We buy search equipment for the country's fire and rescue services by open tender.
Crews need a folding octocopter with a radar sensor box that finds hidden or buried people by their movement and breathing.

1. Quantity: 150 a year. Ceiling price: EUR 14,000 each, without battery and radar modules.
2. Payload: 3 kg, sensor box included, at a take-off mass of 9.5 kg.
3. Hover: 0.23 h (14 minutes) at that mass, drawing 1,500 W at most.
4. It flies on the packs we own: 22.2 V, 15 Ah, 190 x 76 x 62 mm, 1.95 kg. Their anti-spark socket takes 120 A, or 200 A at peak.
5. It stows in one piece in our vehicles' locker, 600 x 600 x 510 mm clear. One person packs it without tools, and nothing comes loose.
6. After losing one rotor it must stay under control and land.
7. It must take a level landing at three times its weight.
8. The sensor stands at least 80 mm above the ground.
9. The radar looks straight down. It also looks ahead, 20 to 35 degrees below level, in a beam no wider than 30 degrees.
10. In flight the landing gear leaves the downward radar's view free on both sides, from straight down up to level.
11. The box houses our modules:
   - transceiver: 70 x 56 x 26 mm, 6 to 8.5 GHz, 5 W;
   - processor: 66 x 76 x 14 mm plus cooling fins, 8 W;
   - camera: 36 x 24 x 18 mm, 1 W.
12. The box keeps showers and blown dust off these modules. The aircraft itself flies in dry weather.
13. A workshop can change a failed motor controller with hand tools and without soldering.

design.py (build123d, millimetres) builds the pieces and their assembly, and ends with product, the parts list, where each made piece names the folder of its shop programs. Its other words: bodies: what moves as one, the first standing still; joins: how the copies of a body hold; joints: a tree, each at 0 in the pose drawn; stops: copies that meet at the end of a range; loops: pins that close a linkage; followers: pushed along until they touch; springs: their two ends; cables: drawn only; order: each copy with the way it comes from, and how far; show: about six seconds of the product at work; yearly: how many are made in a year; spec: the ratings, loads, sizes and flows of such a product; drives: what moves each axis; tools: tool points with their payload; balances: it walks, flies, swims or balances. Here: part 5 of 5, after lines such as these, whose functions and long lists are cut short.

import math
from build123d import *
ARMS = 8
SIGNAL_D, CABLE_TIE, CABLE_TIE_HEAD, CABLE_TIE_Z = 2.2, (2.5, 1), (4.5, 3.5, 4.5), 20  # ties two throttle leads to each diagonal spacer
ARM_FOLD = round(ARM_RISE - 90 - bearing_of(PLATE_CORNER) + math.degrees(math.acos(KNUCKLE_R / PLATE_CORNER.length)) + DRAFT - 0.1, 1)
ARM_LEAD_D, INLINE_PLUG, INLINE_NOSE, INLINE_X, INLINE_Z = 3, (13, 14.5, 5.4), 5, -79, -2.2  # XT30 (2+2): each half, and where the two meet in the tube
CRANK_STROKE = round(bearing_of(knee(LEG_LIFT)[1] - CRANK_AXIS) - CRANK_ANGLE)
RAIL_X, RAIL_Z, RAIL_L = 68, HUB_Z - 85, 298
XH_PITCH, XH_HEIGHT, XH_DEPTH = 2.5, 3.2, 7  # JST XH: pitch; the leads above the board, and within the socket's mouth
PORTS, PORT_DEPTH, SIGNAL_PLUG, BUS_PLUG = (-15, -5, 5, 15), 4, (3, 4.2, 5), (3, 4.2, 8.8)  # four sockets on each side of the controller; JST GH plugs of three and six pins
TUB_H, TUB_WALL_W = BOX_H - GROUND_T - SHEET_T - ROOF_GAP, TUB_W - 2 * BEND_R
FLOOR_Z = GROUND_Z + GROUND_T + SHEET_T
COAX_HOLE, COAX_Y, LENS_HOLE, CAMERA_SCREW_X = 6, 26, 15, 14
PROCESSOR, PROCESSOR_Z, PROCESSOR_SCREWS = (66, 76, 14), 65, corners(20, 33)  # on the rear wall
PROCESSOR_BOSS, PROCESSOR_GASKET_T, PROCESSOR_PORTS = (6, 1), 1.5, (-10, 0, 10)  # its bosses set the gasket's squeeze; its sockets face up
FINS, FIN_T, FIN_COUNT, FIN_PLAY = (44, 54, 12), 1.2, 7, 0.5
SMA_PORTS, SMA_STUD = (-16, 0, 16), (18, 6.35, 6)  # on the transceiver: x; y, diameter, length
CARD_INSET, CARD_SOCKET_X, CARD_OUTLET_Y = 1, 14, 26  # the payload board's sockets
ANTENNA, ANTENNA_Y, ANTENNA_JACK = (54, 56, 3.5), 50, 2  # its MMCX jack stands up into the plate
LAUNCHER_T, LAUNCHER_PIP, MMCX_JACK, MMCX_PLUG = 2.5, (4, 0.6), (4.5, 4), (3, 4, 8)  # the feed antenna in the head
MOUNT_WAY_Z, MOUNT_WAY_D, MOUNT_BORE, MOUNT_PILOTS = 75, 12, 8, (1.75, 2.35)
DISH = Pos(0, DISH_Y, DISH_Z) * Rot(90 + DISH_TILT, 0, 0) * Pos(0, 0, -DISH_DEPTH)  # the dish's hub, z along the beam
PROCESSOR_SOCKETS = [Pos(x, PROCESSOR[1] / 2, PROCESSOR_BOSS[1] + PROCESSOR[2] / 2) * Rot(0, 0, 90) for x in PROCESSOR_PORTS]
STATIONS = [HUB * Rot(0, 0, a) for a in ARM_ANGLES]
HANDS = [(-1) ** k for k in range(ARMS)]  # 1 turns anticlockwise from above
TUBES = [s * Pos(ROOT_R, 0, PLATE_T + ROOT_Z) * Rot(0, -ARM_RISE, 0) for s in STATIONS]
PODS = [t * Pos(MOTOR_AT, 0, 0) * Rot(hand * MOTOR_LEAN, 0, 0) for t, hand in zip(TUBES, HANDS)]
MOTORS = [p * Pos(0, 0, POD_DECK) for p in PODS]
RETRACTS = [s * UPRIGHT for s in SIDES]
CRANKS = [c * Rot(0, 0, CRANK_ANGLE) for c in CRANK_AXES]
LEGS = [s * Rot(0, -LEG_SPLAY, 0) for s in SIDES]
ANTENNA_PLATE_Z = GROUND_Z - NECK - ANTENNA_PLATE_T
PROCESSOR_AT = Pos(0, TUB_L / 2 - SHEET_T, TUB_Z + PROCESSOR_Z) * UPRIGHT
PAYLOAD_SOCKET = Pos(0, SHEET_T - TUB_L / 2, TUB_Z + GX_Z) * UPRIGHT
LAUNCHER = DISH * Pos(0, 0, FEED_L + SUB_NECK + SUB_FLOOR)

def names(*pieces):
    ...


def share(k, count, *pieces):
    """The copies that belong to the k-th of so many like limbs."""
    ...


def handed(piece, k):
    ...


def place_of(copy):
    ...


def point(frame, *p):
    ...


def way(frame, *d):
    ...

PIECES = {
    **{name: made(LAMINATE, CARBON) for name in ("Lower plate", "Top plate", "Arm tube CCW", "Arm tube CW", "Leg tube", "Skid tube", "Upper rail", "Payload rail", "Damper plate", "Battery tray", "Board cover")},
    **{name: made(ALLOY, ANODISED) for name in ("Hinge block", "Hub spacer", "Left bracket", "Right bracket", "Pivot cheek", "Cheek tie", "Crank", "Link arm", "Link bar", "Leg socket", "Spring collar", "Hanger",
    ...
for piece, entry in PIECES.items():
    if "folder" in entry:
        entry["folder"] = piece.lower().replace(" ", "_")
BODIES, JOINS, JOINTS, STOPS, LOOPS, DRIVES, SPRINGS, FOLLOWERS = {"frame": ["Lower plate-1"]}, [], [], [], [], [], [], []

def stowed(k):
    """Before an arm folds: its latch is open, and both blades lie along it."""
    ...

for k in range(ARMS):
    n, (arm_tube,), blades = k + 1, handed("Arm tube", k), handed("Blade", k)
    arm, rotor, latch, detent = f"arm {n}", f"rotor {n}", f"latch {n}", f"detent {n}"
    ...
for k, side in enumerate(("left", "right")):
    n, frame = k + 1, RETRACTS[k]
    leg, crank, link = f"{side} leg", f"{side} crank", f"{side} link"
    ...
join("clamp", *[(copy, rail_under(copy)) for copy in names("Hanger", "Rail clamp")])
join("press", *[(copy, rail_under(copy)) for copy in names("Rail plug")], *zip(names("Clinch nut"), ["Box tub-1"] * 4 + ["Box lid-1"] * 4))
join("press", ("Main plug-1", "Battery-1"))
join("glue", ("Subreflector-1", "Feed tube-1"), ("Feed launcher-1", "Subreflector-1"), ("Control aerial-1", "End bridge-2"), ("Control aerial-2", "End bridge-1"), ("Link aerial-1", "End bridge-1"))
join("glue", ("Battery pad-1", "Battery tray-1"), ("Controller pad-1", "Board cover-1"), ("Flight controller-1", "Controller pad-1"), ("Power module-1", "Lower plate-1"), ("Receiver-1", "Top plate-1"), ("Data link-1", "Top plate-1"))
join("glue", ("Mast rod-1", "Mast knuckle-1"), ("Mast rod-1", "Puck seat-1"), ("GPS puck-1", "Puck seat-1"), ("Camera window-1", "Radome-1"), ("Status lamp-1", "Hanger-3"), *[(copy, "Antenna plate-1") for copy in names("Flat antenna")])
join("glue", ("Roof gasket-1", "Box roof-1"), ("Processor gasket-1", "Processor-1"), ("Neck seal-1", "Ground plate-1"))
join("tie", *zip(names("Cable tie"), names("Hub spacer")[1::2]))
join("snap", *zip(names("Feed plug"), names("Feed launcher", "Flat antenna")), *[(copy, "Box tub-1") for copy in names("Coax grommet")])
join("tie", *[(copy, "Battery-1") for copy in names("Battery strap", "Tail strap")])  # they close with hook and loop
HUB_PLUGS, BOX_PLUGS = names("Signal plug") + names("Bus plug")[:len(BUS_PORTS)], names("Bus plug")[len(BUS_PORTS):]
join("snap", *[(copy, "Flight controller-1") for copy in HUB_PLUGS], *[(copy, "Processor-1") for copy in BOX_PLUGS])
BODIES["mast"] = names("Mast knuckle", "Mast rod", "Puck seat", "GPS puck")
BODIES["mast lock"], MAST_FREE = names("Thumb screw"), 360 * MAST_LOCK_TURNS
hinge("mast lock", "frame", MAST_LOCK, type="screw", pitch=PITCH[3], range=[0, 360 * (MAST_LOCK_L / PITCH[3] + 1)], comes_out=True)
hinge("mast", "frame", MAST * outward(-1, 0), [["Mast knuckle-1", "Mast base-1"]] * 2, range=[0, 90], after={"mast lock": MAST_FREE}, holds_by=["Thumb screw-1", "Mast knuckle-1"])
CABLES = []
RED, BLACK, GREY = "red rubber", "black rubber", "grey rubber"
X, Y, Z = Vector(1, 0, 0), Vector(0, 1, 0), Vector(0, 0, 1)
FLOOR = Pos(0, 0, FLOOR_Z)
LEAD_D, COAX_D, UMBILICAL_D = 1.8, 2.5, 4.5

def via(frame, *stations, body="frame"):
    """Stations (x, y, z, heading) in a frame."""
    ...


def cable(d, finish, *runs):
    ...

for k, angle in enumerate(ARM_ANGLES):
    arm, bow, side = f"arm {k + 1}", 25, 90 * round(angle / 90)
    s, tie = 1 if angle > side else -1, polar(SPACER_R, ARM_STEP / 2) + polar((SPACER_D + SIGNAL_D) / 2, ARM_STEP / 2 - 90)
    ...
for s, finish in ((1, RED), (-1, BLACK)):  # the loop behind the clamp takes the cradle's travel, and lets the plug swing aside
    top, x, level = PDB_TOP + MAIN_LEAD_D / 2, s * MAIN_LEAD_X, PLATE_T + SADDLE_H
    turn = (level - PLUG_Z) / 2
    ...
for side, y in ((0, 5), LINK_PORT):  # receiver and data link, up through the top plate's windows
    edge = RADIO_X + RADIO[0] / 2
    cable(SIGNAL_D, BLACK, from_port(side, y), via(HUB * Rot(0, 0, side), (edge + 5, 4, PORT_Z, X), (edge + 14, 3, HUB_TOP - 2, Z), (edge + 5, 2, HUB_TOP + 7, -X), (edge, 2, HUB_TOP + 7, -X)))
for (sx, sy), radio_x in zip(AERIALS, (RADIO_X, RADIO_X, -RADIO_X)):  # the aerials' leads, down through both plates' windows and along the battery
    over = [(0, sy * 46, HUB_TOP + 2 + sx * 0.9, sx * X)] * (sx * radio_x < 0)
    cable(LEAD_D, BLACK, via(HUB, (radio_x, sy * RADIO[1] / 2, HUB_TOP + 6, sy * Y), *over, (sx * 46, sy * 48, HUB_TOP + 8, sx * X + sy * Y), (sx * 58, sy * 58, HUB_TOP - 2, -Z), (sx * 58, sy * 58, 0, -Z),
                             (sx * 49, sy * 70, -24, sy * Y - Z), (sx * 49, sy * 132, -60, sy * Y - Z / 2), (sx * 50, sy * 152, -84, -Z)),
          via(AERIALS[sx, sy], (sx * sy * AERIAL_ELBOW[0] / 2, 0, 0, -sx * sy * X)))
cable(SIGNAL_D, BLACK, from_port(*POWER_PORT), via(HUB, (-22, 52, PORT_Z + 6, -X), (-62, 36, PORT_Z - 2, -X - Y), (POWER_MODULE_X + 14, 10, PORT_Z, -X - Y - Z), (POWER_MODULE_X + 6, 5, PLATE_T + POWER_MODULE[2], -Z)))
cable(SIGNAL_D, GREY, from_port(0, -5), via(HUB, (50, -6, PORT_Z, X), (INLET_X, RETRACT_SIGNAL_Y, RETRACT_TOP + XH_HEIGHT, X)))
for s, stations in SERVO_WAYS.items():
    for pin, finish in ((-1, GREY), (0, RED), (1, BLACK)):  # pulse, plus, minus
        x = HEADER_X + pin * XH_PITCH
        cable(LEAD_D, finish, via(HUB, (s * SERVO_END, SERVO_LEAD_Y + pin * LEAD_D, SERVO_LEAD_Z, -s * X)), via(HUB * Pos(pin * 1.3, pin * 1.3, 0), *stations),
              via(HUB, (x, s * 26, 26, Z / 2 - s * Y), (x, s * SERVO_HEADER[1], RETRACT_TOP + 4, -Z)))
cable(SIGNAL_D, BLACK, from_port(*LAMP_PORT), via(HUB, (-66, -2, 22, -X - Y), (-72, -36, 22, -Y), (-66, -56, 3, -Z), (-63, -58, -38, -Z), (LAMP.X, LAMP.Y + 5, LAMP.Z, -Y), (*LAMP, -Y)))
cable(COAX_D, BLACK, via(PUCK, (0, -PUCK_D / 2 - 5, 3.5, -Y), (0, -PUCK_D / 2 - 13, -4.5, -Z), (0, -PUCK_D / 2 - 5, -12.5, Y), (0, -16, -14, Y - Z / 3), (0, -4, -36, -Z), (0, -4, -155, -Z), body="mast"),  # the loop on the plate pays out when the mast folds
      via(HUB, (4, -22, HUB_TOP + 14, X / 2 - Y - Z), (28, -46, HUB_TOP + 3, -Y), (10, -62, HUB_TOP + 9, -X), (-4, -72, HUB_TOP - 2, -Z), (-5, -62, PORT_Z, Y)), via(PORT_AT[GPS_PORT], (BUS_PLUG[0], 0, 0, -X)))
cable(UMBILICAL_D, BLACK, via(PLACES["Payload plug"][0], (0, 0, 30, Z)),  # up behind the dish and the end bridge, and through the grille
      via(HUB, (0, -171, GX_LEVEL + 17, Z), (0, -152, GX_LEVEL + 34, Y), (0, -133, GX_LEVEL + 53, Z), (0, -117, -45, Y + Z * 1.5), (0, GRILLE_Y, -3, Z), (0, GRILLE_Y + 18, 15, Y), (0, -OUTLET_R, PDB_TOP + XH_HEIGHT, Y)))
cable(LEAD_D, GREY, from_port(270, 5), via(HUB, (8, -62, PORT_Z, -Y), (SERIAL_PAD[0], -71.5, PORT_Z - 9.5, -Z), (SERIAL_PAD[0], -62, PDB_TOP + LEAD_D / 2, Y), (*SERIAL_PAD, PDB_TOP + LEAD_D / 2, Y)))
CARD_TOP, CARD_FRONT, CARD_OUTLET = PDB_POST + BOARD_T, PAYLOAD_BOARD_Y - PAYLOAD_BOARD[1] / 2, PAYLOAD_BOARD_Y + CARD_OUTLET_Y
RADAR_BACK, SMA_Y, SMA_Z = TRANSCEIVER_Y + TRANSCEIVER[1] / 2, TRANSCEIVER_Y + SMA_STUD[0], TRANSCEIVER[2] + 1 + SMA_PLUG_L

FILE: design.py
cable(UMBILICAL_D, BLACK, via(PAYLOAD_SOCKET, (0, 0, -6.5, -Z)), via(FLOOR, (10, -40, 106, Y - Z / 3), (CARD_SOCKET_X, 4, 62, -Z), (CARD_SOCKET_X, 28, CARD_TOP + XH_HEIGHT, Y), (CARD_SOCKET_X, CARD_FRONT + CARD_INSET + XH_DEPTH, CARD_TOP + XH_HEIGHT, Y)))
cable(ARM_LEAD_D, BLACK, via(FLOOR, (-CARD_SOCKET_X, CARD_FRONT + CARD_INSET + XH_DEPTH, CARD_TOP + XH_HEIGHT, -Y), (-25, 10, 15, -Y), (-25, RADAR_BACK, 15, -Y)))
PROCESSOR_WAYS = [  # from the camera, the payload board and the transceiver; each has a loop that reaches over the tub's rim
    (GREY, [(-10, 6, 18, Z), (-10, 20, 34, Y), (-10, 62, 40, Y + Z / 2), (-10, 84, 84, Z)]),
    (BLACK, [(0, CARD_OUTLET, CARD_TOP, Z), (0, CARD_OUTLET, CARD_TOP + 12, Z), (0, 84, 84, Z)]),
    (GREY, [(26, RADAR_BACK, 15, Y), (26, 20, 26, Y + Z / 4), (22, 62, 40, Y + Z / 2), (10, 84, 84, Z)])]
for socket, x, (finish, stations) in zip(PROCESSOR_SOCKETS, PROCESSOR_PORTS, PROCESSOR_WAYS):
    cable(SIGNAL_D, finish, via(FLOOR, *stations, (x, 84, 132, Z), (x, 100, 148, Y)), via(PROCESSOR_AT * socket, (30, 0, 0, -X), (BUS_PLUG[0], 0, 0, -X)))
cable(COAX_D, BLACK, via(FLOOR, (0, SMA_Y, SMA_Z, Z), (0, SMA_Y - 34, MOUNT_WAY_Z + 6, -Y)), via(DISH, (0, 0, -34, Z), (0, 0, 0, Z)), via(LAUNCHER, (0, 0, -MMCX_JACK[1] - MMCX_PLUG[2], Z)))
for x, y, top in ((SMA_PORTS[0], -COAX_Y, 59), (SMA_PORTS[2], COAX_Y, 78)):
    cable(COAX_D, BLACK, via(FLOOR, (x, SMA_Y, SMA_Z, Z), (x / 2, (SMA_Y + y) / 2, top, Vector(-x, y - SMA_Y)), (0, y, SMA_Z, -Z), (0, y, ANTENNA_PLATE_Z + ANTENNA_JACK + MMCX_PLUG[2] - FLOOR_Z, -Z)))

# ---- Order of assembly ----
UP, BELOW, FORE, AFT = [0, 0, 1], [0, 0, -1], [0, -1, 0], [0, 1, 0]


def put(copies, towards, travel=40, **more):
    return [{"put": copies, "from": towards, "travel": travel, **more}]


def slide(copies, axis=(0, 0, 1), travel=20):
    """Each copy comes along an axis of its own; those that come the same way share a step."""
    steps = {}
    for copy in copies:
        steps.setdefault(tuple(round(v, 5) + 0.0 for v in way(place_of(copy), *axis)), []).append(copy)
    return [{"put": alike, "from": list(towards), "travel": travel} for towards, alike in steps.items()]


def first(*copies):
    return [{"put": list(copies)}]


def group(name, *steps):
    return [{"group": name, "steps": [step for some in steps for step in some]}]


def arm_steps(k):
    mine, n, below = lambda *pieces: share(k, ARMS, *pieces), k + 1, (0, 0, -1)
    up, along = way(PODS[k], 0, 0, 1), way(TUBES[k], 1, 0, 0)
    near_bed, far_bed = mine("Capacitor bed")

    def fed(copies, *moves):
        """Into the tube from under the pod. moves: (outward, down), from its place."""
        return [{"put": copies, "path": [[round(out * a - down * u, 4) for a, u in zip(along, up)] for out, down in moves]}]

    return put(mine("Friction plate"), way(STATIONS[k], 1, 0, 0), 25) + group(
        f"arm {n}", first(*mine("Root socket")), put(mine("Arm grommet"), along), put(handed("Arm tube", k), along), slide(mine("Root rivet")),
        put([far_bed], along, 60), put([near_bed], along), put(mine("Motor pod"), along), slide(mine("Pod rivet")), slide(mine("Motor sleeve"), below),
        group(f"motor {n}", first(*mine("Motor base", "Motor stator", "Motor bearing", "Motor bell")), slide(mine("Pin carrier"), below), slide(mine("Phase pin"), below)),
        put([f"@motor {n}"], up), slide(mine("Motor screw")),
        group(f"plugs {n}", first(*mine("Harness plug")), put(mine("Controller plug"), along, 10)), fed([f"@plugs {n}"], (50, 0), (0, 2.1), (22, 0), (0, 20)),
        fed(mine("Bulk capacitor"), (10, 0), (0, 1.1), (21, 0), (0, 20)),
        group(f"controller {n}", first(*mine("Speed controller")), put(mine("Heat sink", "Phase socket"), up)), put([f"@controller {n}"], way(PODS[k], *below)),
        slide(mine("Pod cover"), below), slide(mine("Cover screw")),
        slide(mine("Prop hub")), slide(mine("Lower blade washer")), put(handed("Blade", k), up), slide(mine("Upper blade washer")), slide(mine("Prop cap")), slide(mine("Prop screw", "Blade screw")),
    ) + put([f"@arm {n}"], along, 30) + slide(mine("Pivot sleeve"), travel=12) + slide(mine("Pivot spring"), travel=5) + slide(mine("Pivot screw"), travel=41) + slide(mine("Arm plug"), (1, 0, 0), 10)


def gear_steps(k):
    mine, n, frame = lambda *pieces: share(k, 2, *pieces), k + 1, RETRACTS[k]
    across, (front_arm, back_arm) = way(frame, 0, 0, 1), mine("Link arm")
    return [
        *slide(mine("Crank bush"), travel=10),
        *group(f"cheeks {n}", first(*mine("Cheek tie")), put(mine("Pivot cheek")[:1], across), put(mine("Pivot cheek")[1:], way(frame, 0, 0, -1)), slide(mine("Tie screw"))),
        *put([f"@cheeks {n}"], BELOW, 70), *put(mine("Gear brace"), UP), *slide([copy for copy in names("Cheek screw") if (place_of(copy).position.X > 0) == (k == 0)]),
        *group(f"leg {n}", first(*mine("Leg socket")), slide(mine("Leg tube"), (0, 0, -1), 40), slide(mine("Spring collar"), (0, 0, -1), 230), slide(mine("Collar screw")),
               group(f"skid {n}", first(*mine("Tee joint")), slide(mine("Skid tube"), travel=230), slide(mine("Skid rivet"), travel=40), slide(mine("Skid damper"), (0, 0, -1), 30)),
               put([f"@skid {n}"], way(LEGS[k], 0, 0, -1)), slide(mine("Leg rivet")), slide(mine("Leg washer"))),
        *put([f"@leg {n}"], way(LEGS[k], 0, 0, -1), 70), *slide(mine("Leg pivot screw")),
        *group(f"knee {n}", first(*mine("Link bar")), put([front_arm], across), put([back_arm], way(frame, 0, 0, -1)), put(mine("Crank"), way(CRANKS[k], -1, 0, 0)), slide(mine("Knee pin"), travel=65)),
        *put([f"@knee {n}"], way(frame, 0.3, -1, 0), 60), *put(mine("Crank shaft"), AFT, 30), *put(mine("Idler pin"), FORE, 25), *put(mine("Crank pin"), way(CRANKS[k], 0, 1, 0), 15),
        *put(mine("Servo case", "Servo output"), AFT, 20), *slide(mine("Servo screw"), travel=12),
        *slide(mine("Leg pin"), travel=55), *put(mine("Leg spring"), way(LEGS[k], 1, 0, 0), 20), *put(mine("Lock spring"), way(frame, -1, -0.5, 0), 10),
    ]


def by_end(copies, travel):
    """Slid on along the rails, from the nearer end."""
    return [step for towards in (FORE, AFT) for step in put([copy for copy in copies if place_of(copy).position.Y * towards[1] > 0], towards, travel)]


ORDER = [
    *first("Lower plate-1"), *put(names("Hinge block", "Hub spacer"), UP), *slide(names("Lower block screw", "Lower spacer screw")),
    *put(names("Board spacer"), UP), *group("distribution", first("Distribution board-1"), put(names("Arm socket"), UP)), *put(["@distribution"], UP), *put(names("Board post"), UP), *slide(names("Board screw", "Lower post screw")),
    *put(names("Lead saddle"), UP), *put(names("Lead clamp"), UP), *slide(names("Saddle screw")),
    *put(names("Left bracket", "Right bracket"), BELOW), *slide(names("Bracket screw")), *gear_steps(0), *gear_steps(1),
    *group("hangers", first(*names("Hanger")), put(names("Hanger foot"), BELOW), slide(names("Foot screw")), put(names("Isolator"), BELOW), put(names("Status lamp"), AFT, 15)),

    *group("cradle", first(*names("Payload rail")), by_end(names("Cross beam"), 110), slide(names("Beam screw")), by_end(names("Rail clamp")[0::2], 100), by_end(names("Rail clamp")[1::2], 40), by_end(names("End bridge"), 15),
           slide(names("Rail plug")[:4]), put(names("Damper plate"), BELOW), slide(names("Clamp screw")), put(["@hangers"], UP), slide(names("Isolator screw")), slide(names("Drop pin"), travel=25),
           put(names("Battery tray"), UP, 80), slide(names("Tray screw")), put(names("Battery pad"), UP, 80), put(names("Battery nest"), UP, 80), slide(names("Nest screw")),
           group("lid", first("Box lid-1"), slide(names("Clinch nut")[4:]), put(names("Box roof"), UP), put(names("Roof gasket"), BELOW)), put(["@lid"], BELOW), slide(names("Lid screw"))),
    *put(["@cradle"], BELOW, 400), *put(names("Upper rail"), FORE, 190), *slide(names("Hanger screw")), *slide(names("Rail plug")[4:]),
    *put(names("Board cover", "Retract board", "Power module"), UP), *slide(names("Post screw")), *put(names("Controller pad"), UP), *put(names("Flight controller"), UP), *slide(HUB_PLUGS, (1, 0, 0), 8),
    *[step for k in range(ARMS) for step in arm_steps(k)], {"put": names("Cable tie"), "in_place": "tied"},
    *group("top", first("Top plate-1"), put(names("Mast base"), UP), slide(names("Mast screw")),
           group("mast", first("Mast knuckle-1"), put(names("Mast rod"), UP), put(names("Puck seat"), UP), put(names("GPS puck"), UP)), put(["@mast"], UP), slide(names("Mast pivot screw", "Thumb screw"), travel=13), put(names("Receiver", "Data link"), UP)),
    *put(["@top"], UP), *slide(names("Top plate screw")), *put(names("Latch lever"), UP), *put(names("Latch washer"), UP), *slide(names("Latch screw")), *put(names("Plunger body", "Plunger ball"), UP, 20),
    *group("tub", first("Box tub-1"), slide(names("Clinch nut")[:4]), put(names("Ground plate"), BELOW), put(names("Payload socket"), AFT, 20), put(names("Socket nut"), FORE, 15),
           put(names("Transceiver", "Camera") + names("Payload post")[:4], UP, 110), slide(names("Floor screw")), put(names("Payload post")[4:], BELOW), slide(names("Neck screw")),
           put(names("Payload board"), UP, 90), slide(names("Card screw")),
           put(names("Neck seal"), BELOW), put(names("Antenna plate"), BELOW), slide(names("Antenna plate screw")), put(names("Flat antenna"), BELOW), put(names("Radome"), BELOW), slide(names("Radome screw")), put(names("Camera window"), BELOW),
           put(names("Feed plug")[1:], UP), put(names("Coax grommet"), UP, 10), put(names("Coax plug"), UP),  # all is wired while both sides are off
           slide(names("Box side"), (0, 0, -1), 30), slide(names("Lower box screw")),
           group("dish", first("Dish-1"), slide(names("Rim ring"), (0, 0, -1), 30), slide(names("Rim screw")), put(names("Dish mount"), way(DISH, 0, 0, -1)),
                 slide(names("Feed tube")), slide(names("Feed screw")), slide(names("Subreflector")),
                 group("feed", first("Feed launcher-1"), slide(["Feed plug-1"], (0, 0, -1))), put(["@feed"], way(DISH, 0, 0, 1))),
           put(["@dish"], FORE), slide(names("Mount screw")),
           group("processor", first("Processor-1"), put(names("Processor gasket"), AFT, 20), put(BOX_PLUGS, UP, 8)),  # plugged in above the tub's rim, on its leads' loops
           [{"put": ["@processor"], "path": [[0, -FINS[2] - 2, 0], [0, 0, TUB_H - PROCESSOR_Z + PROCESSOR[1] / 2]]}], slide(names("Processor screw"))),
    *put(["@tub"], BELOW, 250), *slide(names("Upper box screw")),
    *slide(names("Control aerial", "Link aerial"), (0, -1, 0), 10), *put(names("Payload plug"), FORE, 12),
    *put(names("Battery"), AFT, 260), *[{"put": names(strap), "in_place": "wound"} for strap in ("Battery strap", "Tail strap")], *put(names("Main plug"), AFT, 15),
]


def fly(seconds, turns, cranks):
    """All rotors have run so many turns, each its own way, while both cranks go to an angle."""
    return {"move": {**{f"rotor {k + 1}": 360 * turns * hand for k, hand in enumerate(HANDS)}, "left crank": cranks, "right crank": cranks}, "seconds": seconds, "steady": True}


def stow(seconds, turns):
    """After landing: the blades are laid along the arms, the latches and the mast's screw opened; then arms and mast fold."""
    ready = {"mast lock": MAST_FREE}
    for k, hand in enumerate(HANDS):
        ready.update(stowed(k))
        ready[f"rotor {k + 1}"] += 360 * turns * hand
    return [{"move": ready, "seconds": seconds}, {"move": {"mast": 90, **{f"arm {k + 1}": ARM_FOLD for k in range(ARMS)}}, "seconds": seconds}]


product = {
    "name": "Folding octocopter with radar sensor box",
    "yearly": 150,
    "pieces": PIECES,
    "bodies": BODIES,
    "joins": JOINS,
    "joints": JOINTS,
    "stops": STOPS,
    "loops": LOOPS,
    "followers": FOLLOWERS,
    "springs": SPRINGS,
    "drives": DRIVES,
    "tools": [{"on": "Cross beam-1", "at": [0, 0, RAIL_Z], "payload_kg": 3}],
    "balances": True,
    "cables": CABLES,
    "order": ORDER,
    "show": [fly(0.7, 2, 0), fly(1.5, 6, CRANK_STROKE), fly(0.8, 8, CRANK_STROKE), fly(1.5, 12, 0), *stow(1, 12)],
    "spec": {
        "grams": 9100,  # estimate part by part, with battery, sensor box and cradle; the budget is 8300
        "volts": 22.2,
        "watts": 1390,
        "run_hours": 0.23,
        "loads": [{"on": "Motor pod-1", "newtons": 25, "way": way(PODS[0], 0, 0, 1), "at": point(MOTORS[0])}],  # one rotor's full thrust
    },
}
